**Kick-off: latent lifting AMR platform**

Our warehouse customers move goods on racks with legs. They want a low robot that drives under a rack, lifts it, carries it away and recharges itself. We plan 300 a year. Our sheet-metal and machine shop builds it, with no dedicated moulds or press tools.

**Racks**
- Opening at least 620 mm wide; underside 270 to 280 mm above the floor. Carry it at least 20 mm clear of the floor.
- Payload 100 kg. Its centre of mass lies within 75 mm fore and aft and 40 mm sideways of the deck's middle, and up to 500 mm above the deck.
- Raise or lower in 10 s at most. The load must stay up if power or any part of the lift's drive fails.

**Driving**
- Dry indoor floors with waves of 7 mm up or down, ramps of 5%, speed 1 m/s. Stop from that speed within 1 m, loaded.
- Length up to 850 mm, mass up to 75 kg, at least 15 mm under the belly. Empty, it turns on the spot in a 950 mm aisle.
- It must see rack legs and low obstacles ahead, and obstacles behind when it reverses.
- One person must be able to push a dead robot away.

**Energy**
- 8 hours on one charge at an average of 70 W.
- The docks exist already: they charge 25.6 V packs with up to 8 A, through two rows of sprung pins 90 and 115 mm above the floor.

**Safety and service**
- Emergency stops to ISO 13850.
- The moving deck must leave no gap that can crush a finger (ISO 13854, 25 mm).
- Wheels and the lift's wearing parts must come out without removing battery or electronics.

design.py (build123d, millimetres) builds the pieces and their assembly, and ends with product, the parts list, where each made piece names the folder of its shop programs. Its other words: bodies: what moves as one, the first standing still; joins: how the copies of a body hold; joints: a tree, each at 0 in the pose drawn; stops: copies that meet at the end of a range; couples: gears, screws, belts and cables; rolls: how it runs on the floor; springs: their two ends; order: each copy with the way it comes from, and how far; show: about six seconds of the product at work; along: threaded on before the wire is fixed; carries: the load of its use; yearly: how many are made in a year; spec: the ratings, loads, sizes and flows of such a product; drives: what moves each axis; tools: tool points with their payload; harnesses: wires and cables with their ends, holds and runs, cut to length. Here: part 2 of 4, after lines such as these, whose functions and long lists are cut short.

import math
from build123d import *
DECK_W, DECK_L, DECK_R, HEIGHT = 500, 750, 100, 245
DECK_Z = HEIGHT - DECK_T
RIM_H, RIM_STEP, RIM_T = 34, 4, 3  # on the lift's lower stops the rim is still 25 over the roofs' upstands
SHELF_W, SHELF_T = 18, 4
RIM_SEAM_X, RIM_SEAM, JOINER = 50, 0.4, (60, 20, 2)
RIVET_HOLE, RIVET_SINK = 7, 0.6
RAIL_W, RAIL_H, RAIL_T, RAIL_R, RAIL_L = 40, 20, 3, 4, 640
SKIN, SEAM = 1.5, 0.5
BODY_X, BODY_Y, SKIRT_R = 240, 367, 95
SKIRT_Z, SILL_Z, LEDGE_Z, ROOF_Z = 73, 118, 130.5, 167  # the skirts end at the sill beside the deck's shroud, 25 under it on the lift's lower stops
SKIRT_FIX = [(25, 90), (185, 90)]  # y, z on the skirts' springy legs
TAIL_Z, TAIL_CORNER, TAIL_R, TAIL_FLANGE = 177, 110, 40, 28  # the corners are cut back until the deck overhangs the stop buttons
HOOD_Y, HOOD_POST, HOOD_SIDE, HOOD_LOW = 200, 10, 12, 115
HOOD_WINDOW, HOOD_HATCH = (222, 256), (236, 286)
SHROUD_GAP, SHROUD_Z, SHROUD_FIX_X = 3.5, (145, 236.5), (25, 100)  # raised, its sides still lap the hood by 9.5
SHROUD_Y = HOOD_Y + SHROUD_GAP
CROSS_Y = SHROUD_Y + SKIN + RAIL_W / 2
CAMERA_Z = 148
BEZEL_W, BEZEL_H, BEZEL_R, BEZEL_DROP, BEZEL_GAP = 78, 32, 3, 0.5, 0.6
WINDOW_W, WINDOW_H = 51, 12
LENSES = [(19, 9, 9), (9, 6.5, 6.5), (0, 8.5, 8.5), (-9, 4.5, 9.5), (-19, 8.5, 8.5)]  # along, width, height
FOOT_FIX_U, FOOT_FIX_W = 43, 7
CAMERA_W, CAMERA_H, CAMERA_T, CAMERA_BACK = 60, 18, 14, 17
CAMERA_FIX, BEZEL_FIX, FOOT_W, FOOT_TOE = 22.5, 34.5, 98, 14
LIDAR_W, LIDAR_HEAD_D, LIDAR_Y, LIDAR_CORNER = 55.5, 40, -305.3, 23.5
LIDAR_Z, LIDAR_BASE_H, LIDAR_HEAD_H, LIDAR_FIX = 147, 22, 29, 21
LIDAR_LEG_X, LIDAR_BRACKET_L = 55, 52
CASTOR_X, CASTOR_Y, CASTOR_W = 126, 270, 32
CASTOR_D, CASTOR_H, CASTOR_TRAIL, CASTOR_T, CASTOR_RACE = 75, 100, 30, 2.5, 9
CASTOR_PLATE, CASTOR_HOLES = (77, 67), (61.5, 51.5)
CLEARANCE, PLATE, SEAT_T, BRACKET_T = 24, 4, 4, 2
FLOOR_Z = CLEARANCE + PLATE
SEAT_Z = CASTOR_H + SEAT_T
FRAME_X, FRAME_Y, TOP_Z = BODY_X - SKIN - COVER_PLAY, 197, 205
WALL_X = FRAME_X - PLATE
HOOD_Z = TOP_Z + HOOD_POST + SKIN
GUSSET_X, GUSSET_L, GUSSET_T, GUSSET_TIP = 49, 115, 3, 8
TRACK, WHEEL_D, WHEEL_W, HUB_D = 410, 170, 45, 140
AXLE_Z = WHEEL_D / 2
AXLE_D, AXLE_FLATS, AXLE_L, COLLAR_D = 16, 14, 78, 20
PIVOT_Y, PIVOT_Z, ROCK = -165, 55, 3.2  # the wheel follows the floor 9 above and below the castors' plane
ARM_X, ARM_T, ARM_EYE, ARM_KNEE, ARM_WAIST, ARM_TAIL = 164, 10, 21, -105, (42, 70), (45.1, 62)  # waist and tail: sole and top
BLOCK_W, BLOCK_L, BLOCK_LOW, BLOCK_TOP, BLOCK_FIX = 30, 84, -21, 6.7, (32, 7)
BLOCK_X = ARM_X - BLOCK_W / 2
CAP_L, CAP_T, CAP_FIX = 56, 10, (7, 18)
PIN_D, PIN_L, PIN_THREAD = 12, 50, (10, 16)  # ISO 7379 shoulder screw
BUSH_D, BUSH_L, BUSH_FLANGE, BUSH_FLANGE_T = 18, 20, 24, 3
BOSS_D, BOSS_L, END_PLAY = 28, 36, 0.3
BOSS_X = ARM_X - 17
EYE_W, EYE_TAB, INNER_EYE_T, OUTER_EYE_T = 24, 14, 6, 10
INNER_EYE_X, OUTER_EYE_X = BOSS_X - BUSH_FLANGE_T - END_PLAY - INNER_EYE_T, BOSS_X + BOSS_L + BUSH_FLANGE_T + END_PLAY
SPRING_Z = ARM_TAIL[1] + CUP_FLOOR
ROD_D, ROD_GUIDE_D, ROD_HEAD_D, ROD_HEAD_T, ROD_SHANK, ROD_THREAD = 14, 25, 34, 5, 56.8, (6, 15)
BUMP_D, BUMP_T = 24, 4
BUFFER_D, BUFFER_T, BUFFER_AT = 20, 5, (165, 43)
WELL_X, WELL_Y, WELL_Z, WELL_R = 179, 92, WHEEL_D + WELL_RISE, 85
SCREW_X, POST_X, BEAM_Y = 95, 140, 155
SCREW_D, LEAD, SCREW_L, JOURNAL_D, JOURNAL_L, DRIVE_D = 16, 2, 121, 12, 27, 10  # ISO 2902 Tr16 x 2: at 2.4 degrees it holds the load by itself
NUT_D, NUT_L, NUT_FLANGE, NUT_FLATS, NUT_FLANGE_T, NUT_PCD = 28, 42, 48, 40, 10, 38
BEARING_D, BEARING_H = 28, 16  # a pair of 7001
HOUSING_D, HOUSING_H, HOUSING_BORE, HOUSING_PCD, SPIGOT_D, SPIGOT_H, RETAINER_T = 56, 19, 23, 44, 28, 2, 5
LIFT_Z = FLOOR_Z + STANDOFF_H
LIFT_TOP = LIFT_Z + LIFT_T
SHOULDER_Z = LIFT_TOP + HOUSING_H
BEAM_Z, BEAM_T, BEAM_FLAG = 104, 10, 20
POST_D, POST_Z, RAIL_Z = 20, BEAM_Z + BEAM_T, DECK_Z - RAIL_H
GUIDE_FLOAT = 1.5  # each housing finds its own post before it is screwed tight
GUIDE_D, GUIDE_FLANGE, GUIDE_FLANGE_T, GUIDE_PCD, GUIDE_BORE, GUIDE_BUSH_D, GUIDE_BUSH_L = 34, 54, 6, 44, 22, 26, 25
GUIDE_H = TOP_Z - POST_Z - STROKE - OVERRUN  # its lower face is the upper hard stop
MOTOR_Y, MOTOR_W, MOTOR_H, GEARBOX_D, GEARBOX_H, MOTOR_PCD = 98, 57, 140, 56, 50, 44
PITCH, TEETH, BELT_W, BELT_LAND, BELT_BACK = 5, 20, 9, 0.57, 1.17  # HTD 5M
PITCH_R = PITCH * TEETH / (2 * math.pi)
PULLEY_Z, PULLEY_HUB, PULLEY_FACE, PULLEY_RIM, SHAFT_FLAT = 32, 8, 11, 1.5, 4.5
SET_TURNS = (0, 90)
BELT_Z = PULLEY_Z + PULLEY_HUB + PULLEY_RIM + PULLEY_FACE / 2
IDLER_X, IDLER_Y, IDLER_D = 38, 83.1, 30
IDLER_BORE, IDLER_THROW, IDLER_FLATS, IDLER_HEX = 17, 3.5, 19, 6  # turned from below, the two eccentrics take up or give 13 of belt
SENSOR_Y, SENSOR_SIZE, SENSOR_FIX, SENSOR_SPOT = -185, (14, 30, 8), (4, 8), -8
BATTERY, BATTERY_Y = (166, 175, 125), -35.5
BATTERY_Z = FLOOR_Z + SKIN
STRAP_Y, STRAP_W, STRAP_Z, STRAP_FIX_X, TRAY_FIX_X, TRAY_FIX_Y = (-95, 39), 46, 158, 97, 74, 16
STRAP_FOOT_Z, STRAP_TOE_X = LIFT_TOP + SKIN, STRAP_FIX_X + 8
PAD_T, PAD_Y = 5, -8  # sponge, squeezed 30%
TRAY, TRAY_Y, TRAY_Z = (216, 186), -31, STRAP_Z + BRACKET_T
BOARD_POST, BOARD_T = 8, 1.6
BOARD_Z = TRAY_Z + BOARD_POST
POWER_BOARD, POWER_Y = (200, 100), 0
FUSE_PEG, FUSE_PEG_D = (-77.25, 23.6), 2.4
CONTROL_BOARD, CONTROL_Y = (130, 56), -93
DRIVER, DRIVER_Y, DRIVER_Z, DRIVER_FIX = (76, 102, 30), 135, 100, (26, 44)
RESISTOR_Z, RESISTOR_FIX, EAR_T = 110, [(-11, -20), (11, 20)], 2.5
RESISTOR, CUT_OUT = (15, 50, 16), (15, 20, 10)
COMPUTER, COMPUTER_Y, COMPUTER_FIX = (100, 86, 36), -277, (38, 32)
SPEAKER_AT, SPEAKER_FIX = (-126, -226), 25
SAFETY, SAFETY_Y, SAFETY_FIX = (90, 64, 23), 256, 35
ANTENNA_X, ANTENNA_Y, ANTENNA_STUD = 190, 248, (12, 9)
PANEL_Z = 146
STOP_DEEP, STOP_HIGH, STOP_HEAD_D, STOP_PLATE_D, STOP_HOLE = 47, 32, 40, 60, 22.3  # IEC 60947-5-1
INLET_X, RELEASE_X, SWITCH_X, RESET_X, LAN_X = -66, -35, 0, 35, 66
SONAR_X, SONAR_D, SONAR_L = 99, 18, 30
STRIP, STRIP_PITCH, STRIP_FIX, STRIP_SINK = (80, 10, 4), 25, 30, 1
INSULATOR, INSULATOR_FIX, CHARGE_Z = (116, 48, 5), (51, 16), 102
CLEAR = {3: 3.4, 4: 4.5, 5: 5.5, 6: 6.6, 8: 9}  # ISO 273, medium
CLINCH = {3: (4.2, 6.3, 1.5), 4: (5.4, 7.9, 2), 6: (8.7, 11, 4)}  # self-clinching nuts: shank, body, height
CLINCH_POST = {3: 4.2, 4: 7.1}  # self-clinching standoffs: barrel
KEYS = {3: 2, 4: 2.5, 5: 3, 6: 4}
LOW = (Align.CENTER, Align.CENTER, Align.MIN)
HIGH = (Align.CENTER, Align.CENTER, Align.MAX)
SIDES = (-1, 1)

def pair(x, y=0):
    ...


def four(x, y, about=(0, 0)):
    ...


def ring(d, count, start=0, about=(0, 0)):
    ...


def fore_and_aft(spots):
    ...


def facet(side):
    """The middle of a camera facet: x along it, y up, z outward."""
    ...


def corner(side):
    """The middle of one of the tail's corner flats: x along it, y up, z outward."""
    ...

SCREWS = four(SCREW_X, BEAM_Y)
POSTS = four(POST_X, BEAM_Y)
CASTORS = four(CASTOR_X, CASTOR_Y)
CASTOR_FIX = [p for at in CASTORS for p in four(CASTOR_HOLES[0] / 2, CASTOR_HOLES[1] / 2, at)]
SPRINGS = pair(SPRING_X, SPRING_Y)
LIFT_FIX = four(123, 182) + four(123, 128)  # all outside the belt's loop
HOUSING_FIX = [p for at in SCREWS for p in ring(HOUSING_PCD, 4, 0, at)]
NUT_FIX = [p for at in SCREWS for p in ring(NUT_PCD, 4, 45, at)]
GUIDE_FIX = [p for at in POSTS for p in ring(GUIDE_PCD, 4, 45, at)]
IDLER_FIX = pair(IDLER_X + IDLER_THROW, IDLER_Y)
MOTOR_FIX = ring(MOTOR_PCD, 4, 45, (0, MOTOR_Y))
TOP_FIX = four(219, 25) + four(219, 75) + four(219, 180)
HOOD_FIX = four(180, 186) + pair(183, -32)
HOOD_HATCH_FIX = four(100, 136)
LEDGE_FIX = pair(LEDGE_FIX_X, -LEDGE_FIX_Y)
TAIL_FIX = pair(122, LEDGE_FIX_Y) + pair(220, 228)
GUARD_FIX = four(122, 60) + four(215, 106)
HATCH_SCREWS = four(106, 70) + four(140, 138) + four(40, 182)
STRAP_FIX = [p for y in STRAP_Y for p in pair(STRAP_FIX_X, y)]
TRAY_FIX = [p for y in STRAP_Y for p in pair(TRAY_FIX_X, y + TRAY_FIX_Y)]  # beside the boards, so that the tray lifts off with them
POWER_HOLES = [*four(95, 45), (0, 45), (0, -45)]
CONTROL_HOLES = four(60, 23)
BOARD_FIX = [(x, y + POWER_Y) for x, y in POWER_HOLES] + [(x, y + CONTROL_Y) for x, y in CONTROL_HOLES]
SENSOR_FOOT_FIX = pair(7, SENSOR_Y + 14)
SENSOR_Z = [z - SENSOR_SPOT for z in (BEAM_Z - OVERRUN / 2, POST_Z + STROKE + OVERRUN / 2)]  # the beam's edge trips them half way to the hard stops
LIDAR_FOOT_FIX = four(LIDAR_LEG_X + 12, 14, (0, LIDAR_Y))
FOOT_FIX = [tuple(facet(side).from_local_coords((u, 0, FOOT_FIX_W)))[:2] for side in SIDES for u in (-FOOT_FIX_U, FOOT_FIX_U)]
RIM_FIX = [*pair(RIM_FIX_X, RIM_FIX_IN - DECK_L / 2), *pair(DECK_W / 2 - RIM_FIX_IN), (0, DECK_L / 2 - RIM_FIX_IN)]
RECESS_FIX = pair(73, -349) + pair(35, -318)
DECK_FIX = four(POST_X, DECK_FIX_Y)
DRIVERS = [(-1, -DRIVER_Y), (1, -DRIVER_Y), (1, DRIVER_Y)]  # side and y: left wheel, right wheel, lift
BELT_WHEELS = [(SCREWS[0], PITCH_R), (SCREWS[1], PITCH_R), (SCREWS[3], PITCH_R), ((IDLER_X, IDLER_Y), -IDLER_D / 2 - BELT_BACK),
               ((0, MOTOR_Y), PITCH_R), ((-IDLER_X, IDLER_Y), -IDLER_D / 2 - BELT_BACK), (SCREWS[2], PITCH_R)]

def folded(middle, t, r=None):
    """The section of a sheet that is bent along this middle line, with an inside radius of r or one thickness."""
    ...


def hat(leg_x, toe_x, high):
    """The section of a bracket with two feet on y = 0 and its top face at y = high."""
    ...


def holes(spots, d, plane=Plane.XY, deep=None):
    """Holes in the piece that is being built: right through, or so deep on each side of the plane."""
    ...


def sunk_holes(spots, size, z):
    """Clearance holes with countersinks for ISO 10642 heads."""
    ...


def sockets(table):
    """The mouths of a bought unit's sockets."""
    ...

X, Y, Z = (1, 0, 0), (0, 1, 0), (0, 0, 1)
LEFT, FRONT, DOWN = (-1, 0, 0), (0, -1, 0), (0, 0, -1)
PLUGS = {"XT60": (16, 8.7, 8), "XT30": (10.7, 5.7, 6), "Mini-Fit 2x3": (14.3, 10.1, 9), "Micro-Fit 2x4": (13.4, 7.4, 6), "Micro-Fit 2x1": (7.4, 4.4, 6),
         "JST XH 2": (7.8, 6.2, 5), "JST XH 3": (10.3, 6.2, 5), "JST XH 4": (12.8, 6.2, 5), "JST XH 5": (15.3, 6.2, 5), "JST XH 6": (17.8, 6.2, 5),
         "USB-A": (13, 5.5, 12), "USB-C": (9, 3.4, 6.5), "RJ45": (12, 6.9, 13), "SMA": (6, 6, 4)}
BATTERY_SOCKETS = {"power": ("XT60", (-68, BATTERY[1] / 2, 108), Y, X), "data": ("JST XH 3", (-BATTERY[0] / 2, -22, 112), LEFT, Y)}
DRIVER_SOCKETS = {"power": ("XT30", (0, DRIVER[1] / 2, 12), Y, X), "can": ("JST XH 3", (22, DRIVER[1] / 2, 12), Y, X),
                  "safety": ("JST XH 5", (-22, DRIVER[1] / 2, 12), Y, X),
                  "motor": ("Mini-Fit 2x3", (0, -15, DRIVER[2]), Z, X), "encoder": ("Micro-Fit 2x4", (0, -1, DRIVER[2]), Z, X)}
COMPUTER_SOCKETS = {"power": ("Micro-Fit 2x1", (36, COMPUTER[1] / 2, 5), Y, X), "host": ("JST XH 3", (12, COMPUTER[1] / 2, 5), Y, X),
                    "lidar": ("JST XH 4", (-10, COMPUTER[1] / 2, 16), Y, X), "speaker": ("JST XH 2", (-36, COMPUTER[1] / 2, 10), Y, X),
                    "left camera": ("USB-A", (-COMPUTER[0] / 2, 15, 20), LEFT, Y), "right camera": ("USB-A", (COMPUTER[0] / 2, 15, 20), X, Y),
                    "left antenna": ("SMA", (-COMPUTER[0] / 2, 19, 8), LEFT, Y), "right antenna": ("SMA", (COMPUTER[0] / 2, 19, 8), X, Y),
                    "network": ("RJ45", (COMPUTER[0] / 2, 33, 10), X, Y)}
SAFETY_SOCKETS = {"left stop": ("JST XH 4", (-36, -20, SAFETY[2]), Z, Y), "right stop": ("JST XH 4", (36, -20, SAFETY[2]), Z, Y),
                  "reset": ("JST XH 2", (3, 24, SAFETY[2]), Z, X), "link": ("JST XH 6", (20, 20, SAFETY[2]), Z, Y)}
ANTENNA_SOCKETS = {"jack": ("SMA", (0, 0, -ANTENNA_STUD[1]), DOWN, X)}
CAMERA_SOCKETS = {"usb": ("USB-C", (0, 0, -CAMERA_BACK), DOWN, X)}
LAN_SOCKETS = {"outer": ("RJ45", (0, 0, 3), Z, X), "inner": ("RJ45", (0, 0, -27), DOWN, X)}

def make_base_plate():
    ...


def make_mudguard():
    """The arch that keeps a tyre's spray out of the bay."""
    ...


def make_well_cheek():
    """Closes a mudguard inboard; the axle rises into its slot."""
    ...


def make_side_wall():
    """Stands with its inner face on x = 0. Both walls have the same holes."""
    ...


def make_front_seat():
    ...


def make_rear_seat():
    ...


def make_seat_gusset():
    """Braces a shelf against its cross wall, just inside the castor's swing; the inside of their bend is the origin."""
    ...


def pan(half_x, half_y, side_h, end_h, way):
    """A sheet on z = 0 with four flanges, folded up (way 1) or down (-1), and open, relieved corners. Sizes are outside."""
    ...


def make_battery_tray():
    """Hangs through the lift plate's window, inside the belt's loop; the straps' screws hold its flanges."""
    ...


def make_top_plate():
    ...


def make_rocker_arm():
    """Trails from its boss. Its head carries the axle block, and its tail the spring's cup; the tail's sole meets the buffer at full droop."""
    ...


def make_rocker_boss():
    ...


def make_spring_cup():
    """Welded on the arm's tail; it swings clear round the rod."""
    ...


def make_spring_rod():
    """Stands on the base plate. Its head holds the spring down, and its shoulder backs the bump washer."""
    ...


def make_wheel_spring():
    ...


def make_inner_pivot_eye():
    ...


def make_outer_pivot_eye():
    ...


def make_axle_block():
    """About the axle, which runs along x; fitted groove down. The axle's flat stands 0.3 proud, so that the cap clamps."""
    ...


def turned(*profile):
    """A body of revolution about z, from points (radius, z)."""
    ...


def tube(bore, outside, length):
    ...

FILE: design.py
def make_hood():
    """A lid on the top plate's standoffs; its long end flanges keep the wires from the deck's shroud."""
    with BuildPart() as hood:
        add(pan(FRAME_X, HOOD_Y, HOOD_SIDE, HOOD_Z - HOOD_LOW, -1))
        with BuildSketch():
            RectangleRounded(*HOOD_WINDOW, 8)
        extrude(amount=-SKIN, mode=Mode.SUBTRACT)
        holes(POSTS, GUIDE_BORE + 2 * GUIDE_FLOAT)
        holes(HOOD_FIX, CLEAR[4])
        holes(HOOD_HATCH_FIX, CLINCH[4][0])
    return hood.part


def make_hood_hatch():
    """Lifts out between the carrier's rails, over the fuses and the battery."""
    with BuildPart() as hatch:
        add(case((*HOOD_HATCH, SKIN), 8))
        holes(HOOD_HATCH_FIX, CLEAR[4])
    return hatch.part


# ---------------------------------------------------------------- sensor mounts and panels

def make_camera_bezel():
    """In the facet's coordinates, with its face on z = 0."""
    with BuildPart() as bezel:
        with BuildSketch(), Locations((0, -BEZEL_DROP)):
            RectangleRounded(BEZEL_W, BEZEL_H, BEZEL_R)
        extrude(amount=-CAMERA_BACK)
        with BuildSketch():
            SlotOverall(WINDOW_W, WINDOW_H)
        extrude(amount=-CAMERA_BACK, mode=Mode.SUBTRACT)
        chamfer(bezel.edges().group_by(Axis.Z)[-1], 0.6)
        with Locations((0, 0, -CAMERA_BACK)):
            Box(CAMERA_W + 0.8, CAMERA_H + 0.8, CAMERA_T + 0.4, align=LOW, mode=Mode.SUBTRACT)
        holes(pair(BEZEL_FIX), 2.3, Plane.XY.offset(-CAMERA_BACK), 10)
    return bezel.part


def make_camera_bracket():
    """An angle in the facet's coordinates: its foot points outward, under the ledge."""
    foot, back = LEDGE_Z - SKIN - BRACKET_T / 2 - CAMERA_Z, -CAMERA_BACK - BRACKET_T / 2
    section = folded([(foot, FOOT_TOE), (foot, back), (13, back)], BRACKET_T)
    with BuildPart() as bracket:
        extrude(Plane.YZ * section, FOOT_W / 2, both=True)
        holes(pair(FOOT_FIX_U, FOOT_FIX_W), CLEAR[3], Plane.XZ)
        holes(pair(CAMERA_FIX) + pair(BEZEL_FIX), CLEAR[3])
        with BuildSketch():  # for the USB plug
            RectangleRounded(18, 11, 3)
        extrude(amount=-2 * CAMERA_BACK, mode=Mode.SUBTRACT)
    return bracket.part


def make_stop_plate():
    """The yellow ground behind a stop button, to ISO 13850."""
    return tube(STOP_HOLE, STOP_PLATE_D, SKIN)


def make_lidar_bracket():
    section = hat(LIDAR_LEG_X, LIDAR_LEG_X + 20, LIDAR_Z - SEAT_Z)
    with BuildPart() as bracket:
        extrude(Plane.XZ * section, LIDAR_BRACKET_L / 2, both=True)
        holes(four(LIDAR_FIX, LIDAR_FIX), CLEAR[3])
        holes([(x, y - LIDAR_Y) for x, y in LIDAR_FOOT_FIX], CLEAR[4])
    return bracket.part


def make_charge_insulator():
    with BuildPart() as block:
        with BuildSketch():
            RectangleRounded(*INSULATOR[:2], 5)
        extrude(amount=INSULATOR[2])
        with BuildSketch(Plane.XY.offset(INSULATOR[2])), GridLocations(0, STRIP_PITCH, 1, 2):
            SlotOverall(STRIP[0] + 0.6, STRIP[1] + 0.6)
        extrude(amount=-STRIP_SINK, mode=Mode.SUBTRACT)
        holes(four(STRIP_FIX, STRIP_PITCH / 2) + four(*INSULATOR_FIX), CLEAR[3])
    return block.part


def make_charge_strip():
    with BuildPart() as strip:
        with BuildSketch():
            SlotOverall(*STRIP[:2])
        extrude(amount=STRIP[2])
        sunk_holes(pair(STRIP_FIX), 3, STRIP[2])
    return strip.part


# ---------------------------------------------------------------- battery mount and boards

def make_battery_strap():
    section = hat(BATTERY[0] / 2 + 2.5, STRAP_TOE_X, TRAY_Z - STRAP_FOOT_Z)
    with BuildPart() as strap:
        extrude(Plane.XZ * section, STRAP_W / 2, both=True)
        holes(pair(STRAP_FIX_X), CLEAR[4])
        holes(pair(TRAY_FIX_X, TRAY_FIX_Y), CLINCH[4][0])
    return strap.part


def make_battery_pad():
    with BuildPart() as pad:
        with BuildSketch():
            RectangleRounded(100, 22, 2)
        extrude(amount=PAD_T)
    return pad.part


def make_board_tray():
    with BuildPart() as tray:
        with BuildSketch(), Locations((0, TRAY_Y)):
            RectangleRounded(*TRAY, 8)
        extrude(amount=BRACKET_T)
        holes(TRAY_FIX, CLEAR[4])
        holes(BOARD_FIX, CLINCH_POST[3])
    return tray.part


def bare_board(size, spots):
    with BuildPart() as board:
        Box(*size, BOARD_T, align=LOW)
        holes(spots, 3.2)
    return board.part


def make_power_board():
    with BuildPart() as board:
        add(bare_board(POWER_BOARD, POWER_HOLES))
        holes([FUSE_PEG], FUSE_PEG_D)
    return board.part


def make_control_board():
    return bare_board(CONTROL_BOARD, CONTROL_HOLES)


# ---------------------------------------------------------------- bought: running gear

def hexagon(flats, z, high, mode=Mode.ADD):
    """A hexagon prism on the z axis of the piece that is being built."""
    with BuildSketch(Plane.XY.offset(z)) as outline:
        RegularPolygon(flats / 2, 6, major_radius=False)
    extrude(outline.sketch, high, mode=mode)


def make_hub_stator():
    """About the wheel's middle; the axle points inboard along +z, with its flats facing x."""
    shoulder = TRACK / 2 - ARM_X
    with BuildPart() as stator:
        add(turned((0, -20), (10, -20), (10, -15), (30, -15), (30, -3), (38, -3), (38, -13), (61, -13), (61, 13), (38, 13), (38, 3), (COLLAR_D / 2, 3),
                   (COLLAR_D / 2, shoulder), (AXLE_D / 2, shoulder), (AXLE_D / 2, AXLE_L - 0.5), (AXLE_D / 2 - 0.5, AXLE_L), (0, AXLE_L)))
        with PolarLocations(54, 27):  # winding slots
            Box(18, 3, 26, mode=Mode.SUBTRACT)
        with Locations(*[(side * (AXLE_FLATS / 2 + 2), 0, shoulder) for side in SIDES]):
            Box(4, AXLE_D, AXLE_L, align=LOW, mode=Mode.SUBTRACT)
    return stator.part


def make_hub_rotor():
    face, rim = WHEEL_W / 2, HUB_D / 2
    with BuildPart() as rotor:
        add(turned((0, -face), (rim, -face), (rim, face), (10.05, face), (10.05, 11), (21, 11), (21, 18), (61.5, 18), (61.5, -18), (21, -18),
                   (21, -15.1), (10.05, -15.1), (10.05, -20.1), (0, -20.1)))
        for side in SIDES:  # the side covers' screws
            holes(ring(HUB_D - 9, 6), 5, Plane.XY.offset(side * face), 1.5)
    return rotor.part


def make_hub_tyre():
    with BuildPart() as tyre:
        add(tube(HUB_D, WHEEL_D, WHEEL_W).moved(Pos(0, 0, -WHEEL_W / 2)))
        fillet(tyre.edges().filter_by(GeomType.CIRCLE).group_by(SortBy.RADIUS)[-1], 6)
        with BuildSketch(Plane.XZ), Locations((WHEEL_D / 2, 0)), GridLocations(0, 16, 1, 2):  # tread grooves
            Rectangle(4, 2.5)
        revolve(axis=Axis.Z, mode=Mode.SUBTRACT)
    return tyre.part


CASTOR_CROWN = -CASTOR_T - CASTOR_RACE
CASTOR_AXLE = (0, CASTOR_TRAIL, CASTOR_D / 2 - CASTOR_H)
CASTOR_HUB = CASTOR_W + 4


def make_castor_plate():
    under = CASTOR_CROWN - CASTOR_T - 0.1
    with BuildPart() as plate:
        with BuildSketch():
            RectangleRounded(*CASTOR_PLATE, 6)
        extrude(amount=-CASTOR_T)
        holes(four(CASTOR_HOLES[0] / 2, CASTOR_HOLES[1] / 2), CLEAR[6])
        add(turned((0, under - 2.5), (5, under - 2.5), (7.5, under), (5, under), (5, -6.9), (23, -6.9), (18, -CASTOR_T), (0, -CASTOR_T)))  # race, king pin
    return plate.part


def make_castor_fork():
    with BuildPart() as fork:
        with BuildSketch(Plane.XZ), Locations((0, CASTOR_CROWN - CASTOR_H)):
            RectangleRounded(CASTOR_HUB + 2 * CASTOR_T, 2 * CASTOR_H, 6)
            RectangleRounded(CASTOR_HUB, 2 * (CASTOR_H - CASTOR_T), 6 - CASTOR_T, mode=Mode.SUBTRACT)
        extrude(amount=CASTOR_D, both=True)
        with BuildSketch(Plane.YZ) as cheek:
            tip = CASTOR_AXLE[2] - 11
            Polygon((-25, CASTOR_CROWN), (-25, CASTOR_CROWN - 9), (CASTOR_TRAIL - 4, tip), (CASTOR_TRAIL + 15, tip), (25, CASTOR_CROWN), align=None)
            fillet(cheek.vertices().group_by(Axis.Y)[0], 7)
        extrude(amount=CASTOR_D, both=True, mode=Mode.INTERSECT)
        with Locations((0, 0, CASTOR_CROWN)):  # lower ball race
            Cone(25, 23, CASTOR_RACE / 2, align=LOW)
        holes([(0, 0)], 10.2, deep=20)
        with BuildSketch(Plane(CASTOR_AXLE, Y, X)):  # riveted axle
            Circle(4)
        extrude(amount=CASTOR_HUB / 2, both=True)
        with Locations(*[Plane(CASTOR_AXLE, Y, (side, 0, 0)).offset(CASTOR_HUB / 2 + CASTOR_T) for side in SIDES]):
            Cone(7, 5, 3, align=LOW)
    return fork.part


def make_castor_wheel():
    with BuildPart() as wheel:
        Cylinder(CASTOR_D / 2, CASTOR_W)
        fillet(wheel.edges().filter_by(GeomType.CIRCLE), 3)
        for side in SIDES:
            holes([(0, 0)], 52, Plane.XY.offset(side * CASTOR_W / 2), 6)
        Cylinder(11, CASTOR_HUB - 0.4)
        holes([(0, 0)], 8.2)
    return wheel.part


def make_pivot_bush():
    """The flange stands on z = 0, the sleeve hangs below."""
    bore, low = PIN_D / 2, BUSH_FLANGE_T - BUSH_L
    return turned((bore, low), (BUSH_D / 2 - 0.4, low), (BUSH_D / 2, low + 0.4), (BUSH_D / 2, 0), (BUSH_FLANGE / 2, 0), (BUSH_FLANGE / 2, BUSH_FLANGE_T), (bore, BUSH_FLANGE_T))


def make_pivot_screw():
    """Its shoulder's end is z = 0."""
    size, length = PIN_THREAD
    with BuildPart() as screw:
        add(turned((0, -length), (size / 2 - 1, -length), (size / 2, 1 - length), (size / 2, -3), (4, -3), (4, 0), (PIN_D / 2 - 0.3, 0), (PIN_D / 2 - 0.02, 0.3),
                   (PIN_D / 2 - 0.02, PIN_L), (9, PIN_L), (9, PIN_L + 7.3), (8.3, PIN_L + 8), (0, PIN_L + 8)))
        hexagon(6, PIN_L + 8, -5, Mode.SUBTRACT)
    return screw.part


def make_buffer():
    """The droop stop; its sticky face is z = 0."""
    return turned((0, -BUFFER_T), (0.42 * BUFFER_D, -BUFFER_T), (BUFFER_D / 2, 0), (0, 0))


# ---------------------------------------------------------------- bought: lift

def eased_ring(bore, outside, length):
    with BuildPart() as sleeve:
        add(tube(bore, outside, length))
        chamfer(sleeve.edges().filter_by(GeomType.CIRCLE), 0.4)
    return sleeve.part


def make_guide_bush():
    return eased_ring(POST_D, GUIDE_BUSH_D, GUIDE_BUSH_L)


def make_bearing_inner():
    return eased_ring(JOURNAL_D, 18, BEARING_H)


def make_bearing_outer():
    return eased_ring(18.1, BEARING_D, BEARING_H)


def drive_end(z, length):
    """A pulley's seat from z upward, with a flat for each of its set screws."""
    with Locations((0, 0, z)):
        Cone(DRIVE_D / 2 - 0.5, DRIVE_D / 2, 0.5, align=LOW)
    with Locations((0, 0, z + 0.5)):
        Cylinder(DRIVE_D / 2, length - 0.5, align=LOW)
    with Locations(*[Rot(0, 0, turn) * Pos(SHAFT_FLAT + 1, 0, z + 1) for turn in SET_TURNS]):
        Box(2, DRIVE_D, PULLEY_HUB, align=LOW, mode=Mode.SUBTRACT)


def make_lead_screw():
    """Its shoulder is z = 0."""
    with BuildPart() as screw:
        Cylinder(SCREW_D / 2, SCREW_L, align=LOW)
        chamfer(screw.edges().sort_by(Axis.Z)[-1], 0.8)
        Cylinder(JOURNAL_D / 2, JOURNAL_L, align=HIGH)
        drive_end(PULLEY_Z - SHOULDER_Z, SHOULDER_Z - PULLEY_Z - JOURNAL_L)
    return screw.part


def make_lead_nut():
    """The flange's seat is z = 0."""
    with BuildPart() as nut:
        with BuildSketch():
            Circle(NUT_FLANGE / 2)
            Rectangle(NUT_FLANGE + 2, NUT_FLATS, mode=Mode.INTERSECT)
        extrude(amount=-NUT_FLANGE_T)
        Cylinder(NUT_D / 2, NUT_L - NUT_FLANGE_T, align=LOW)
        chamfer(nut.edges().sort_by(Axis.Z)[-1], 0.8)
        holes(ring(NUT_PCD, 4, 45) + ring(NUT_PCD, 2), CLEAR[5])
        holes([(0, 0)], SCREW_D)
    return nut.part


def make_lock_nut():
    """Its nose bears on the inner ring at z = 0."""
    with BuildPart() as nut:
        Cylinder(8.25, 5.5, align=HIGH)
        hexagon(17, -5.5, -5)
        holes([(0, 0)], JOURNAL_D)
    return nut.part


def make_pulley():
    tip, face_z = PITCH_R - BELT_LAND, PULLEY_HUB + PULLEY_RIM
    with BuildPart() as pulley:
        Cylinder(11.5, PULLEY_HUB, align=LOW)
        with Locations((0, 0, PULLEY_HUB), (0, 0, face_z + PULLEY_FACE)):
            Cylinder(18, PULLEY_RIM, align=LOW)
        with BuildSketch(Plane.XY.offset(face_z)):
            Circle(tip)
            with PolarLocations(tip, TEETH):
                SlotOverall(4.4, 3.3, mode=Mode.SUBTRACT)
        extrude(amount=PULLEY_FACE)
        holes([(0, 0)], DRIVE_D)
        for turn in SET_TURNS:
            holes([(0, PULLEY_HUB / 2)], 4, Plane.YZ.rotated((0, 0, turn)).offset(8), 5)
    return pulley.part


def belt_course():
    """For each wheel: centre, radius, the belt's heading as it arrives, the angle it turns through, and the straight run after it."""
    runs = []
    for (a, ra), (b, rb) in zip(BELT_WHEELS, BELT_WHEELS[1:] + BELT_WHEELS[:1]):
        apart = math.dist(a, b)
        runs.append((math.atan2(b[1] - a[1], b[0] - a[0]) - math.asin((rb - ra) / apart), math.sqrt(apart ** 2 - (rb - ra) ** 2)))
    return [(at, r, came, (goes - came) % math.copysign(math.tau, r), run) for (at, r), (came, _), (goes, run) in zip(BELT_WHEELS, runs[-1:] + runs, runs)]


BELT_COURSE = belt_course()
BELT_LENGTH = sum(r * turn + run for _, r, _, turn, run in BELT_COURSE)
BELT_TEETH = round(BELT_LENGTH / PITCH)


def on_belt(s, inward):
    """The point so far along the pitch line, and so far toward the toothed side."""
    s %= BELT_LENGTH
    for at, r, came, turn, run in BELT_COURSE:
        if s <= r * turn + run + 1e-9:
            heading, straight = came + min(s, r * turn) / r, max(s - r * turn, 0)
            return (at[0] + (r - inward) * math.sin(heading) + straight * math.cos(heading), at[1] - (r - inward) * math.cos(heading) + straight * math.sin(heading))
        s -= r * turn + run


def pulley_turn(centre):
    """The angle at which this pulley's grooves take the belt's teeth."""
    teeth = (on_belt(k * BELT_LENGTH / BELT_TEETH, 0) for k in range(BELT_TEETH))
    x, y = next(p for p in teeth if math.dist(p, centre) < PITCH_R + 1e-6)
    return math.degrees(math.atan2(y - centre[1], x - centre[0]))


def make_belt():
    with BuildPart() as belt:
        with BuildSketch():
            for inward, mode in ((-BELT_BACK, Mode.ADD), (BELT_LAND, Mode.SUBTRACT)):
                with BuildLine():
                    s = 0
                    for _, r, _, turn, run in BELT_COURSE:
                        ThreePointArc(*[on_belt(s + share * r * turn, inward) for share in (0, 0.5, 1)])
                        Line(on_belt(s + r * turn, inward), on_belt(s + r * turn + run, inward))
                        s += r * turn + run
                make_face(mode=mode)
            tooth = [(-1.6, 0), (1.6, 0), (0.7, 2.4), (-0.7, 2.4)]  # flanks drawn straight
            add([Face(Wire.make_polygon([on_belt(k * BELT_LENGTH / BELT_TEETH + u, v) for u, v in tooth])) for k in range(BELT_TEETH)])
        extrude(amount=BELT_W)
    return belt.part


IDLER_TOP = BELT_Z + PULLEY_FACE / 2 - LIFT_Z
IDLER_FOOT = IDLER_TOP - PULLEY_FACE - 0.1 - IDLER_HEX


def make_idler_stud():
    """An eccentric: its collar seats under the lift plate at z = 0, and a spanner swings it about its screw."""
    with BuildPart() as stud:
        Cylinder(11, -IDLER_TOP - 0.1, align=HIGH)
        Cylinder(IDLER_BORE / 2, -IDLER_FOOT, align=HIGH)
        hexagon(IDLER_FLATS, IDLER_FOOT, IDLER_HEX)
        holes([(IDLER_THROW, 0)], 6.2)
    return stud.part


def make_idler_roller():
    return eased_ring(IDLER_BORE + 0.1, IDLER_D, PULLEY_FACE)


MOTOR_LEADS = {"motor": 62, "encoder": 80}  # heights of the two cable exits over the mounting face


def make_lift_motor():
    """Stands on its gearbox's face; above it the motor, the brake and the encoder."""
    with BuildPart() as motor:
        Cylinder(GEARBOX_D / 2, GEARBOX_H, align=LOW)
        Cylinder(SPIGOT_D / 2, SPIGOT_H, align=HIGH)
        with BuildSketch(Plane.XY.offset(GEARBOX_H)) as frame:
            Rectangle(MOTOR_W, MOTOR_W)
            chamfer(frame.vertices(), 6)
        extrude(amount=50)
        Cylinder(25, MOTOR_H - 14, align=LOW)
        Cylinder(21, MOTOR_H, align=LOW)
        with Locations(*[Plane((MOTOR_W / 2, 0, z), Y, X) for z in MOTOR_LEADS.values()]):
            Cylinder(6, 5, align=LOW)
        holes([(0, 0)], DRIVE_D + 0.1, deep=20)
        holes(ring(MOTOR_PCD, 4, 45), 5, deep=10)
    return motor.part


def make_lift_motor_shaft():
    with BuildPart() as shaft:
        drive_end(PULLEY_Z - LIFT_TOP, LIFT_TOP - PULLEY_Z + 19.9)
    return shaft.part


# ---------------------------------------------------------------- bought: sensors and electrics

def case(size, r):
    with BuildPart() as box:
        with BuildSketch():
            RectangleRounded(*size[:2], r)
        extrude(amount=size[2])
    return box.part


def make_lidar_base():
    with BuildPart() as base:
        add(case((LIDAR_W, LIDAR_W, LIDAR_BASE_H), 2))
        chamfer(base.edges().group_by(Axis.Z)[-1], 0.6)
        holes(four(LIDAR_FIX, LIDAR_FIX), 3, deep=6)
        holes([(0, 0)], 12.1, Plane.XY.offset(LIDAR_BASE_H), 10)
        holes(four(LIDAR_CORNER, LIDAR_CORNER), 4.6, Plane.XY.offset(LIDAR_BASE_H), 1.5)
        with BuildSketch(Plane.XY.offset(LIDAR_BASE_H - 1.5)), Locations(*four(LIDAR_CORNER, LIDAR_CORNER)):  # the lid's screws
            Circle(1.9)
            RegularPolygon(0.75, 6, major_radius=False, mode=Mode.SUBTRACT)
        extrude(amount=1.3)
    return base.part


def make_lidar_head():
    with BuildPart() as head:
        with Locations((0, 0, 0.4)):
            Cylinder(LIDAR_HEAD_D / 2, LIDAR_HEAD_H - 0.4, align=LOW)
            fillet(head.edges().sort_by(Axis.Z)[-1], 2)
            Cylinder(6, 10.3, align=HIGH)
        holes(pair(6, 18), 9, Plane.XZ.offset(-LIDAR_HEAD_D / 2), 4)  # sender and receiver
    return head.part


def apertures():
    with BuildSketch(Plane.XY.offset(CAMERA_T - CAMERA_BACK)) as glass:
        for u, width, height in LENSES:
            with Locations((u, 0)):
                SlotOverall(height, width, rotation=90) if height > width else Circle(width / 2)
    return glass.sketch


def make_depth_camera():
    front = CAMERA_T - CAMERA_BACK
    with BuildPart() as camera:
        add(case((CAMERA_W, CAMERA_H, CAMERA_T), 2).moved(Pos(0, 0, -CAMERA_BACK)))
        with BuildSketch(Plane.XY.offset(front)):
            SlotOverall(WINDOW_W - 1, WINDOW_H - 1)
        extrude(amount=2)
        extrude(apertures(), 2, mode=Mode.SUBTRACT)
        holes(pair(CAMERA_FIX), 3, Plane.XY.offset(-CAMERA_BACK), 6)
        sockets(CAMERA_SOCKETS)
    return camera.part


def make_camera_optics():
    with BuildPart() as optics:
        extrude(apertures(), 1.6)
        for u, width, height in LENSES:
            with Locations(*{(u, side * (height - width) / 2, CAMERA_T - CAMERA_BACK) for side in SIDES}):
                Cylinder(width / 4, 1.9, align=LOW)
    return optics.part


def make_battery():
    with BuildPart() as pack:
        add(case(BATTERY, 6))
        fillet(pack.edges().group_by(Axis.Z)[0] + pack.edges().group_by(Axis.Z)[-1], 3)
        with Locations((0, 6, BATTERY[2])):  # webbing handle, lying flat
            Box(130, 25, 4, align=LOW)
            Box(100, 25, 2.5, align=LOW, mode=Mode.SUBTRACT)
        sockets(BATTERY_SOCKETS)
        with Locations(Plane(BATTERY_SOCKETS["power"][1], X, Y)), Locations(*pair(3.6)):  # the XT60's contacts
            Cylinder(2.2, PLUGS["XT60"][2], align=HIGH)
    return pack.part


def make_servo_driver():
    with BuildPart() as driver:
        add(case(DRIVER, 2))
        with Locations((0, 28, DRIVER[2]), (0, -36, DRIVER[2])), GridLocations(7, 0, 9, 1):  # cooling ribs
            Box(3, 20, 4, mode=Mode.SUBTRACT)
        holes(four(*DRIVER_FIX), 4, deep=8)
        sockets(DRIVER_SOCKETS)
    return driver.part


def make_braking_resistor():
    with BuildPart() as resistor:
        add(case((29, RESISTOR[1], EAR_T), 1))
        Box(*RESISTOR, align=LOW)
        with Locations((0, 0, RESISTOR[2])):
            with GridLocations(4, 0, 3, 1):
                Box(1.5, RESISTOR[1], 4, mode=Mode.SUBTRACT)
            Box(*CUT_OUT, align=LOW)  # the thermal cut-out and its reset pin
            Cylinder(2, CUT_OUT[2] + 3, align=LOW)
        holes(RESISTOR_FIX, CLEAR[3])
    return resistor.part


def make_computer():
    with BuildPart() as computer:
        add(case(COMPUTER, 2))
        with Locations((0, 0, COMPUTER[2])), GridLocations(7, 0, 13, 1):  # cooling fins
            Box(4, COMPUTER[1], 14, mode=Mode.SUBTRACT)
        holes(four(*COMPUTER_FIX), 4, deep=5)
        sockets(COMPUTER_SOCKETS)
    return computer.part

def make_safety_relay():
    with BuildPart() as relay:
        add(case(SAFETY, 2))
        holes(pair(SAFETY_FIX), 4, deep=8)
        sockets(SAFETY_SOCKETS)
    return relay.part


def make_speaker():
    with BuildPart() as speaker:
        with BuildSketch():
            SlotCenterToCenter(2 * SPEAKER_FIX, 10)
        extrude(amount=2)
        add(case((38, 34, 14), 5))
        Cone(14, 6, 4, align=LOW, mode=Mode.SUBTRACT)
        holes(pair(SPEAKER_FIX), CLEAR[4])
    return speaker.part


def make_limit_switch():
    with BuildPart() as switch:
        add(case(SENSOR_SIZE, 1))
        holes(pair(*SENSOR_FIX), 3, deep=6)
    return switch.part


def make_antenna():
    with BuildPart() as antenna:
        Cone(10, 6, 30, align=LOW)
        fillet(antenna.edges().sort_by(Axis.Z)[-1], 3)
        Cylinder(ANTENNA_STUD[0] / 2, ANTENNA_STUD[1], align=HIGH)
        sockets(ANTENNA_SOCKETS)
    return antenna.part


def make_sonar():
    return turned((0, -SONAR_L), (SONAR_D / 2, -SONAR_L), (SONAR_D / 2, 0), (11.5, 0), (11.5, 2), (10.5, 3), (7.5, 3), (7.5, 2.5), (0, 2.5))


def make_charge_socket():
    with BuildPart() as inlet:
        add(turned((0, -20), (10, -20), (10, 0), (12.5, 0), (12.5, 2), (11.5, 3), (8, 3), (8, -10), (0, -10)))
        with Locations(*[(x, 0, -10) for x, _ in pair(4)]):
            Cylinder(1.25, 8, align=LOW)
    return inlet.part


def make_stop_body():
    return turned((0, -20), (10.5, -20), (11, -19), (11, -18), (10.5, -18), (10.5, -16), (11, -16), (11, 0), (14.75, 0), (14.75, 8), (12, 11), (7.05, 11), (7.05, 8), (9, 8), (9, 5), (0, 5))


def make_stop_head():
    with BuildPart() as head:
        add(turned((0, 5), (8.9, 5), (8.9, 8), (7, 8), (7, 15), (STOP_HEAD_D / 2, 20), (STOP_HEAD_D / 2, STOP_HIGH), (0, STOP_HIGH)))
        fillet(head.edges().sort_by(Axis.Z)[-1], 5)
    return head.part


def make_stop_contacts():
    with BuildPart() as contacts:
        add(case((36, 29, STOP_DEEP - 13), 2).moved(Pos(0, 0, -STOP_DEEP)))
        holes([(0, 0)], 22, deep=20)
        with Locations(*[(side * 11.1, 0, -17) for side in SIDES]):  # catches
            Box(1, 4, 1.9)
    return contacts.part


def make_main_switch():
    with BuildPart() as switch:
        add(case((31, 25, 2), 1.5))
        Box(28.3, 21.8, 20, align=HIGH)
        with BuildSketch(Plane.XZ):  # rocker
            Polygon((-11, 2), (11, 2), (11, 7), (0, 4), (-11, 3), align=None)
        extrude(amount=9, both=True)
        with BuildSketch(Plane.XZ):  # barbs behind the panel
            Polygon((-14, -8), (14, -8), (14.7, -SKIN), (-14.7, -SKIN), align=None)
        extrude(amount=4, both=True)
        with Locations((0, 0, -20)), GridLocations(10, 0, 2, 1):  # 6.3 tabs
            Box(0.8, 6.3, 8, align=HIGH)
    return switch.part


def make_push_button():
    return turned((0, -24), (6, -24), (6, -16), (8, -16), (8, 0), (9.5, 0), (8.5, 1.8), (6.3, 1.8), (6.3, 1), (6, 1), (6, 2), (0, 2))


def make_release_button():
    """Its collar keeps walls and docks off the button."""
    return turned((0, -24), (6, -24), (6, -16), (8, -16), (8, 0), (12, 0), (12, 5), (11, 6), (10, 6), (9, 1), (7.5, 1), (7.5, 3.5), (0, 3.5))


def make_network_socket():
    with BuildPart() as coupler:
        add(turned((0, -27), (10, -27), (10, 0), (12.5, 0), (12.5, 2), (11.5, 3), (0, 3)))
        sockets(LAN_SOCKETS)
    return coupler.part


# ---------------------------------------------------------------- bought: fasteners

def make_button_screw(size, length):
    """ISO 7380."""
    rim, high = {3: 5.7, 4: 7.6, 5: 9.5, 6: 10.5}[size] / 2, 0.55 * size
    with BuildPart() as screw:
        with BuildSketch(Plane.XZ):
            with BuildLine():
                Polyline((0.42 * size, high), (0, high), (0, -length), (0.4 * size, -length), (size / 2, 0.1 * size - length), (size / 2, 0), (rim, 0), (rim, 0.15 * high))
                RadiusArc((0.42 * size, high), (rim, 0.15 * high), 1.2 * rim)
            make_face()
        revolve(axis=Axis.Z)
        hexagon(KEYS[size], high, -0.35 * size, Mode.SUBTRACT)
    return screw.part


def make_cap_screw(size, length):
    """ISO 4762."""
    head, key = {5: (8.5, 4), 6: (10, 5), 8: (13, 6)}[size]
    with BuildPart() as screw:
        Cylinder(head / 2, size, align=LOW)
        Cylinder(size / 2, length, align=HIGH)
        rims = screw.edges().filter_by(GeomType.CIRCLE).sort_by(Axis.Z)
        chamfer([rims[0], rims[-1]], 0.1 * size)
        hexagon(key, size, -0.55 * size, Mode.SUBTRACT)
    return screw.part


def make_sunk_screw(size, length):
    """ISO 10642."""
    with BuildPart() as screw:
        add(turned((0, -length), (0.4 * size, -length), (size / 2, 0.1 * size - length), (size / 2, -0.62 * size), (1.12 * size, 0), (0, 0)))
        hexagon(KEYS[size], 0, -0.45 * size, Mode.SUBTRACT)
    return screw.part


def make_tapping_screw():
    with BuildPart() as screw:
        add(turned((0, -9.5), (0.3, -9.5), (1.45, -7.2), (1.45, 0), (2.75, 0), (2.75, 1.4), (1.8, 2.4), (0, 2.4)))
        with Locations(Pos(0, 0, 2.4), Pos(0, 0, 2.4) * Rot(0, 0, 90)):
            Box(2.8, 0.6, 2.6, mode=Mode.SUBTRACT)
    return screw.part


def make_set_screw():
    with BuildPart() as screw:
        Cylinder(2, 6, align=HIGH)
        chamfer(screw.edges().sort_by(Axis.Z)[0], 0.7)
        hexagon(2, 0, -2.5, Mode.SUBTRACT)
    return screw.part


def make_nut(size, flats, high):
    with BuildPart() as nut:
        hexagon(flats, 0, high)
        holes([(0, 0)], size)
    return nut.part


def make_nyloc(size, flats, high, overall):
    """ISO 10511."""
    with BuildPart() as nut:
        add(make_nut(size, flats, high))
        add(turned((size / 2, high), (0.47 * flats, high), (0.4 * flats, overall), (size / 2, overall)))
    return nut.part


def make_clinch_nut(size):
    shank, body, high = CLINCH[size]
    return turned((size / 2, -0.9), (shank / 2, -0.9), (shank / 2, 0), (body / 2, 0), (body / 2, high), (size / 2, high))


def make_rivet_nut():  # as sold, before its neck is folded
    return turned((2.5, -11.9), (3.05, -11.9), (3.45, -11.5), (3.45, 0), (3.5, 0), (3.95, 0.45), (3.95, 0.6), (2.8, 0.6), (2.8, -6.4), (2.5, -6.4))


def make_hexagon_post(length):
    with BuildPart() as post:
        hexagon(10, 0, length)
        Cylinder(3, 10, align=HIGH)
        holes([(0, 0)], 6, Plane.XY.offset(length), 12)
    return post.part


# ---------------------------------------------------------------- where the copies go

def upright(spots, z):
    return [Pos(*p, z) for p in spots]


def inverted(spots, z):
    return [Pos(*p, z) * Rot(180, 0, 0) for p in spots]


def on_wall(side, x, y, z, facing):
    """On a side wall, with y up and z pointing outward (facing 1) or inward (-1)."""
    return Plane((side * x, y, z), (0, side * facing, 0), (side * facing, 0, 0)).location


def on_both_sides(x, spots, facing=1):
    return [on_wall(side, x, y, z, facing) for side in SIDES for y, z in spots]


def on_panel(*xs):
    return [PANEL * Pos(-x, 0) for x in xs]


def behind_panel(*xs):
    return within(on_panel(*xs), inverted(MIDDLE, -SKIN))


def within(frames, places):
    return [frame * place for frame in frames for place in places]


MIDDLE = [(0, 0)]
ENDS = [Rot(0, 0, 0), Rot(0, 0, 180)]  # front, rear
CAMERAS = [facet(side).location for side in SIDES]
STOPS = [corner(side).location for side in SIDES]
PIVOT = [(PIVOT_Y, PIVOT_Z)]
HUBS = [Plane((side * TRACK / 2, 0, AXLE_Z), Z, (-side, 0, 0)).location for side in SIDES]
SPINDLES = [Pos(*at) * Rot(0, 0, pulley_turn(at)) for at in (*SCREWS, (0, MOTOR_Y))]
IDLERS = pair(IDLER_X, IDLER_Y)
DRIVER_AT = [on_wall(side, WALL_X, y, DRIVER_Z, -1) for side, y in DRIVERS]
RESISTOR_AT = on_wall(-1, WALL_X, DRIVER_Y, RESISTOR_Z, -1)
SENSORS = [Plane((0, SENSOR_Y, z), LEFT, Y).location for z in SENSOR_Z]
PANEL = Plane((0, BODY_Y, PANEL_Z), LEFT, Y).location
CHARGER = Plane((0, BODY_Y, CHARGE_Z), LEFT, Y).location
STRIP_Z = INSULATOR[2] - STRIP_SINK
WASHER_T, GUIDE_WASHER_T, STRIP_NUT_H, LUG_T = 1.6, 1.6, 2.4, 0.8

AT = {
    "Base plate": upright(MIDDLE, CLEARANCE),
    "Side wall": within(ENDS[::-1], [Pos(WALL_X, 0)]),
    "Front seat": upright(MIDDLE, 0),
    "Rear seat": upright(MIDDLE, 0),
    "Seat gusset": within(ENDS[::-1], upright(pair(GUSSET_X, FRAME_Y), CASTOR_H)),
    "Battery tray": [Pos(0, BATTERY_Y, FLOOR_Z)],
    "Inner pivot eye": upright(pair(INNER_EYE_X + INNER_EYE_T / 2, PIVOT_Y), PIVOT_Z),
    "Outer pivot eye": upright(pair(OUTER_EYE_X + OUTER_EYE_T / 2, PIVOT_Y), PIVOT_Z),
    "Mudguard": within(ENDS[::-1], [Pos(WELL_X, 0)]),
    "Well cheek": upright(pair(WELL_X - SKIN / 2), 0),
    "Top plate": upright(MIDDLE, TOP_Z),
    "Top plate screw": upright(TOP_FIX, TOP_Z + PLATE),
    "Castor plate": upright(CASTORS, CASTOR_H),
    "Castor fork": upright(CASTORS, CASTOR_H),
    "Castor wheel": within(upright(CASTORS, CASTOR_H), [Pos(CASTOR_AXLE) * Rot(0, 90, 0)]),
    "Castor screw": inverted(CASTOR_FIX, CASTOR_H - CASTOR_T),
    "Castor nut": upright(CASTOR_FIX, SEAT_Z),
    "Rocker arm": upright(pair(ARM_X + ARM_T / 2), 0),
    "Rocker boss": on_both_sides(BOSS_X, PIVOT),
    "Spring cup": upright(SPRINGS, ARM_TAIL[1]),
    "Wheel spring": upright(SPRINGS, SPRING_Z),
    "Spring rod": upright(SPRINGS, FLOOR_Z),
    "Bump washer": upright(SPRINGS, FLOOR_Z + ROD_SHANK - BUMP_T),
    "Rod screw": inverted(SPRINGS, CLEARANCE),
    "Pivot bush": on_both_sides(BOSS_X, PIVOT, -1) + on_both_sides(BOSS_X + BOSS_L, PIVOT),
    "Pivot screw": on_both_sides(OUTER_EYE_X, PIVOT, -1),
    "Buffer": inverted(pair(*BUFFER_AT), FLOOR_Z),
    "Hub stator": HUBS,
    "Hub rotor": HUBS,
    "Hub tyre": HUBS,
    "Axle block": inverted(pair(BLOCK_X), AXLE_Z),
    "Block screw": on_both_sides(ARM_X - BLOCK_W, pair(BLOCK_FIX[0], AXLE_Z + BLOCK_FIX[1]), -1),
    "Axle cap": inverted(pair(BLOCK_X), AXLE_Z - AXLE_FLATS / 2),
    "Axle screw": inverted([p for at in pair(BLOCK_X) for p in four(*CAP_FIX, at)], AXLE_Z - AXLE_FLATS / 2 - CAP_T),
    "Wheel guard": within(ENDS[::-1], upright(MIDDLE, CLEARANCE - SKIN)),
    "Belt hatch": upright(MIDDLE, CLEARANCE - SKIN),
    "Belly screw": inverted(GUARD_FIX + HATCH_SCREWS, CLEARANCE - SKIN),
    "Lift standoff": upright(LIFT_FIX, FLOOR_Z),
    "Standoff screw": inverted(LIFT_FIX, CLEARANCE) + upright(LIFT_FIX, LIFT_TOP),
    "Lift plate": upright(MIDDLE, LIFT_Z),
    "Bearing housing": upright(SCREWS, LIFT_TOP),
    "Bearing outer": upright(SCREWS, SHOULDER_Z - BEARING_H),
    "Bearing inner": upright(SCREWS, SHOULDER_Z - BEARING_H),
    "Bearing cap": upright(SCREWS, SHOULDER_Z),
    "Housing screw": inverted(HOUSING_FIX, LIFT_Z),
    "Lead screw": within(SPINDLES[:4], upright(MIDDLE, SHOULDER_Z)),
    "Lead nut": upright(SCREWS, BEAM_Z),
    "Flange screw": inverted(NUT_FIX, BEAM_Z - NUT_FLANGE_T),
    "Lock nut": upright(SCREWS, SHOULDER_Z - BEARING_H),
    "Pulley": within(SPINDLES, upright(MIDDLE, PULLEY_Z)),
    "Set screw": within(SPINDLES, [Rot(0, 0, turn) * Pos(SHAFT_FLAT + 6, 0, PULLEY_Z + PULLEY_HUB / 2) * Rot(0, 90, 0) for turn in SET_TURNS]),
    "Belt": upright(MIDDLE, BELT_Z - BELT_W / 2),
    "Idler stud": [at * turn for at, turn in zip(upright(IDLERS, LIFT_Z), ENDS[::-1])],
    "Idler roller": upright(IDLERS, BELT_Z - PULLEY_FACE / 2),
    "Idler screw": inverted(IDLER_FIX, LIFT_Z + IDLER_FOOT),
    "Idler nut": upright(IDLER_FIX, LIFT_TOP),
    "Lift motor": [Pos(0, MOTOR_Y, LIFT_TOP)],
    "Lift motor shaft": within(SPINDLES[4:], upright(MIDDLE, LIFT_TOP)),
    "Motor screw": inverted(MOTOR_FIX, LIFT_Z),
    "Lift beam": upright([(0, -BEAM_Y), (0, BEAM_Y)], BEAM_Z),
    "Guide post": upright(POSTS, POST_Z),
    "Post foot screw": inverted(POSTS, BEAM_Z),
    "Post head washer": upright(POSTS, RAIL_Z + RAIL_T),
    "Post head screw": upright(POSTS, RAIL_Z + RAIL_T + WASHER_T),
    "Guide housing": upright(POSTS, TOP_Z),
    "Guide bush": upright(POSTS, TOP_Z - GUIDE_H),
    "Guide washer": upright(GUIDE_FIX, TOP_Z + PLATE),
    "Guide screw": upright(GUIDE_FIX, TOP_Z + PLATE + GUIDE_WASHER_T),
    "Switch bracket": [Pos(0, SENSOR_Y, LIFT_TOP)],
    "Switch bracket screw": upright(SENSOR_FOOT_FIX, LIFT_TOP + BRACKET_T),
    "Limit switch": SENSORS,
    "Limit switch screw": within(SENSORS, inverted(pair(*SENSOR_FIX), -BRACKET_T)),
    "Carrier rail": upright(pair(POST_X), RAIL_Z + RAIL_H / 2),
    "Carrier cross tube": within(ENDS, [Pos(0, -CROSS_Y, RAIL_Z + RAIL_H / 2) * Rot(0, 0, 90)]),
    "Deck shroud": ENDS[::-1],
    "Shroud screw": within(ENDS, [Plane((side * x, -SHROUD_Y, RAIL_Z + RAIL_H / 2), X, Y).location for side in SIDES for x in SHROUD_FIX_X]),
    "Rivet nut": upright(DECK_FIX, DECK_Z - RIVET_SINK),
    "Deck plate": upright(MIDDLE, DECK_Z),
    "Deck screw": upright(DECK_FIX, HEIGHT),
    "Deck rim": upright(MIDDLE, HEIGHT),
    "Rim shelf": upright(MIDDLE, DECK_Z - SHELF_T),
    "Rim joiner": [Plane((RIM_SEAM_X, DECK_L / 2 - RIM_T, (DECK_Z - SHELF_T + HEIGHT - RIM_H) / 2), X, FRONT).location],
    "Recess tray": upright(MIDDLE, DECK_Z),
    "Insert": upright(RECESS_FIX, DECK_Z),
    "Rim screw": upright(RIM_FIX + RECESS_FIX, HEIGHT),
    "Front skirt": upright(MIDDLE, SKIRT_Z),
    "Rear skirt": upright(MIDDLE, 0),
    "Front ledge": upright(MIDDLE, LEDGE_Z - SKIN),
    "Rear ledge": upright(MIDDLE, TAIL_Z - 2 * SKIN),
    "Post nut": inverted(LEDGE_FIX + TAIL_FIX, CASTOR_H),
    "Ledge post": upright(LEDGE_FIX, SEAT_Z),
    "Tail post": upright(TAIL_FIX, SEAT_Z),
    "Ledge washer": upright(LEDGE_FIX, LEDGE_Z),
    "Ledge screw": upright(LEDGE_FIX, LEDGE_Z + WASHER_T),
    "Skirt shim": on_both_sides(FRAME_X, fore_and_aft(SKIRT_FIX)),
    "Skirt screw": on_both_sides(BODY_X, fore_and_aft(SKIRT_FIX)),
    "Front band": upright(MIDDLE, LEDGE_Z),
    "Front roof": upright(MIDDLE, ROOF_Z - SKIN),
    "Rear roof": upright(MIDDLE, TAIL_Z - SKIN),
    "Roof screw": upright(TAIL_FIX, TAIL_Z),
    "Hood standoff": upright(HOOD_FIX, TOP_Z),
    "Hood": upright(MIDDLE, HOOD_Z),
    "Hood screw": upright(HOOD_FIX, HOOD_Z),
    "Hatch nut": inverted(HOOD_HATCH_FIX, HOOD_Z - SKIN),
    "Hood hatch": upright(MIDDLE, HOOD_Z),
    "Hatch screw": upright(HOOD_HATCH_FIX, HOOD_Z + SKIN),
    "Camera bezel": CAMERAS,
    "Camera bracket": CAMERAS,
    "Depth camera": [at * turn for at, turn in zip(CAMERAS, ENDS[::-1])],
    "Camera optics": [at * turn for at, turn in zip(CAMERAS, ENDS[::-1])],
    "Camera screw": within(CAMERAS, inverted(pair(CAMERA_FIX), -CAMERA_BACK - BRACKET_T)),
    "Bezel screw": within(CAMERAS, inverted(pair(BEZEL_FIX), -CAMERA_BACK - BRACKET_T)),
    "Foot screw": inverted(FOOT_FIX, LEDGE_Z - SKIN - BRACKET_T),
    "Lidar bracket": [Pos(0, LIDAR_Y, SEAT_Z)],
    "Lidar bracket screw": upright(LIDAR_FOOT_FIX, SEAT_Z + BRACKET_T),
    "Lidar base": [Pos(0, LIDAR_Y, LIDAR_Z)],
    "Lidar head": [Pos(0, LIDAR_Y, LIDAR_Z + LIDAR_BASE_H)],
    "Lidar screw": inverted(four(LIDAR_FIX, LIDAR_FIX, (0, LIDAR_Y)), LIDAR_Z - BRACKET_T),
    "Computer": [Pos(0, COMPUTER_Y, SEAT_Z)],
    "Computer screw": inverted(four(*COMPUTER_FIX, (0, COMPUTER_Y)), CASTOR_H),
    "Speaker": upright([SPEAKER_AT], SEAT_Z),
    "Speaker screw": within(upright([SPEAKER_AT], SEAT_Z), upright(pair(SPEAKER_FIX), 2)),
    "Battery": [Pos(0, BATTERY_Y, BATTERY_Z)],
    "Battery pad": upright([(0, y + PAD_Y) for y in STRAP_Y], BATTERY_Z + BATTERY[2]),
    "Battery strap": upright([(0, y) for y in STRAP_Y], STRAP_FOOT_Z),
    "Strap screw": upright(STRAP_FIX, STRAP_FOOT_Z + BRACKET_T),
    "Tray nut": inverted(TRAY_FIX, STRAP_Z),
    "Board tray": upright(MIDDLE, TRAY_Z),
    "Tray screw": upright(TRAY_FIX, TRAY_Z + BRACKET_T),
    "Board standoff": upright(BOARD_FIX, TRAY_Z),
    "Power board": [Pos(0, POWER_Y, BOARD_Z)],
    "Control board": [Pos(0, CONTROL_Y, BOARD_Z)],
    "Board screw": upright(BOARD_FIX, BOARD_Z + BOARD_T),
    "Servo driver": DRIVER_AT,
    "Driver screw": within(DRIVER_AT, inverted(four(*DRIVER_FIX), -PLATE)),
    "Braking resistor": [RESISTOR_AT],
    "Resistor screw": within([RESISTOR_AT], upright(RESISTOR_FIX, EAR_T)),
    "Safety relay": [Pos(0, SAFETY_Y, SEAT_Z)],
    "Safety relay screw": inverted(pair(SAFETY_FIX, SAFETY_Y), CASTOR_H),
    "Stop plate": STOPS,
    "Stop body": within(STOPS, upright(MIDDLE, SKIN)),
    "Stop head": within(STOPS, upright(MIDDLE, SKIN)),
    "Stop ring": within(STOPS, inverted(MIDDLE, -SKIN)),
    "Stop contacts": within(STOPS, upright(MIDDLE, SKIN)),
    "Main switch": on_panel(SWITCH_X),
    "Reset button": on_panel(RESET_X),
    "Reset nut": behind_panel(RESET_X),
    "Release button": on_panel(RELEASE_X),
    "Release nut": behind_panel(RELEASE_X),
    "Charge socket": on_panel(INLET_X),
    "Charge socket nut": behind_panel(INLET_X),
    "Sonar": on_panel(-SONAR_X, SONAR_X),
    "Sonar nut": behind_panel(-SONAR_X, SONAR_X),
    "Network socket": on_panel(LAN_X),
    "Network nut": behind_panel(LAN_X),
    "Antenna": upright(pair(ANTENNA_X, ANTENNA_Y), TAIL_Z),
    "Antenna nut": inverted(pair(ANTENNA_X, ANTENNA_Y), TAIL_Z - SKIN),
    "Charge insulator": [CHARGER],
    "Insulator screw": within([CHARGER], upright(four(*INSULATOR_FIX), INSULATOR[2])),
    "Charge strip": within([CHARGER], upright([(0, -STRIP_PITCH / 2), (0, STRIP_PITCH / 2)], STRIP_Z)),
    "Strip screw": within([CHARGER], upright(four(STRIP_FIX, STRIP_PITCH / 2), STRIP_Z + STRIP[2])),
    "Strip nut": within([CHARGER], inverted(four(STRIP_FIX, STRIP_PITCH / 2), 0)),
    "Lug nut": within([CHARGER], inverted(four(STRIP_FIX, STRIP_PITCH / 2)[::2], -STRIP_NUT_H - LUG_T)),  # the lugs are clamped metal to metal
    "Insulator nut": within([CHARGER], inverted(four(*INSULATOR_FIX), -SKIN)),
}


def placed(name, piece):
    return [at * piece for at in AT[name]]


if __name__ == "__main__":
    assembly = Compound(children=[
        *placed("Base plate", make_base_plate()),  # Base plate
        *placed("Side wall", make_side_wall()),  # Side wall
        *placed("Front seat", make_front_seat()),  # Front seat
        *placed("Rear seat", make_rear_seat()),  # Rear seat
        *placed("Seat gusset", make_seat_gusset()),  # Seat gusset
        *placed("Battery tray", make_battery_tray()),  # Battery tray
        *placed("Inner pivot eye", make_inner_pivot_eye()),  # Inner pivot eye
        *placed("Outer pivot eye", make_outer_pivot_eye()),  # Outer pivot eye
        *placed("Mudguard", make_mudguard()),  # Mudguard
        *placed("Well cheek", make_well_cheek()),  # Well cheek
        *placed("Top plate", make_top_plate()),  # Top plate
        *placed("Top plate screw", make_button_screw(4, 8)),  # Top plate screw
        *placed("Castor plate", make_castor_plate()),  # Castor plate
        *placed("Castor fork", make_castor_fork()),  # Castor fork
        *placed("Castor wheel", make_castor_wheel()),  # Castor wheel
        *placed("Castor screw", make_button_screw(6, 12)),  # Castor screw
        *placed("Castor nut", make_clinch_nut(6)),  # Castor nut
        *placed("Rocker arm", make_rocker_arm()),  # Rocker arm
        *placed("Rocker boss", make_rocker_boss()),  # Rocker boss
        *placed("Spring cup", make_spring_cup()),  # Spring cup
        *placed("Wheel spring", make_wheel_spring()),  # Wheel spring
        *placed("Spring rod", make_spring_rod()),  # Spring rod
        *placed("Bump washer", tube(ROD_D, BUMP_D, BUMP_T)),  # Bump washer
        *placed("Rod screw", make_button_screw(6, 16)),  # Rod screw
        *placed("Pivot bush", make_pivot_bush()),  # Pivot bush
        *placed("Pivot screw", make_pivot_screw()),  # Pivot screw
        *placed("Buffer", make_buffer()),  # Buffer
        *placed("Hub stator", make_hub_stator()),  # Hub stator
        *placed("Hub rotor", make_hub_rotor()),  # Hub rotor
        *placed("Hub tyre", make_hub_tyre()),  # Hub tyre
        *placed("Axle block", make_axle_block()),  # Axle block
        *placed("Block screw", make_cap_screw(8, 40)),  # Block screw
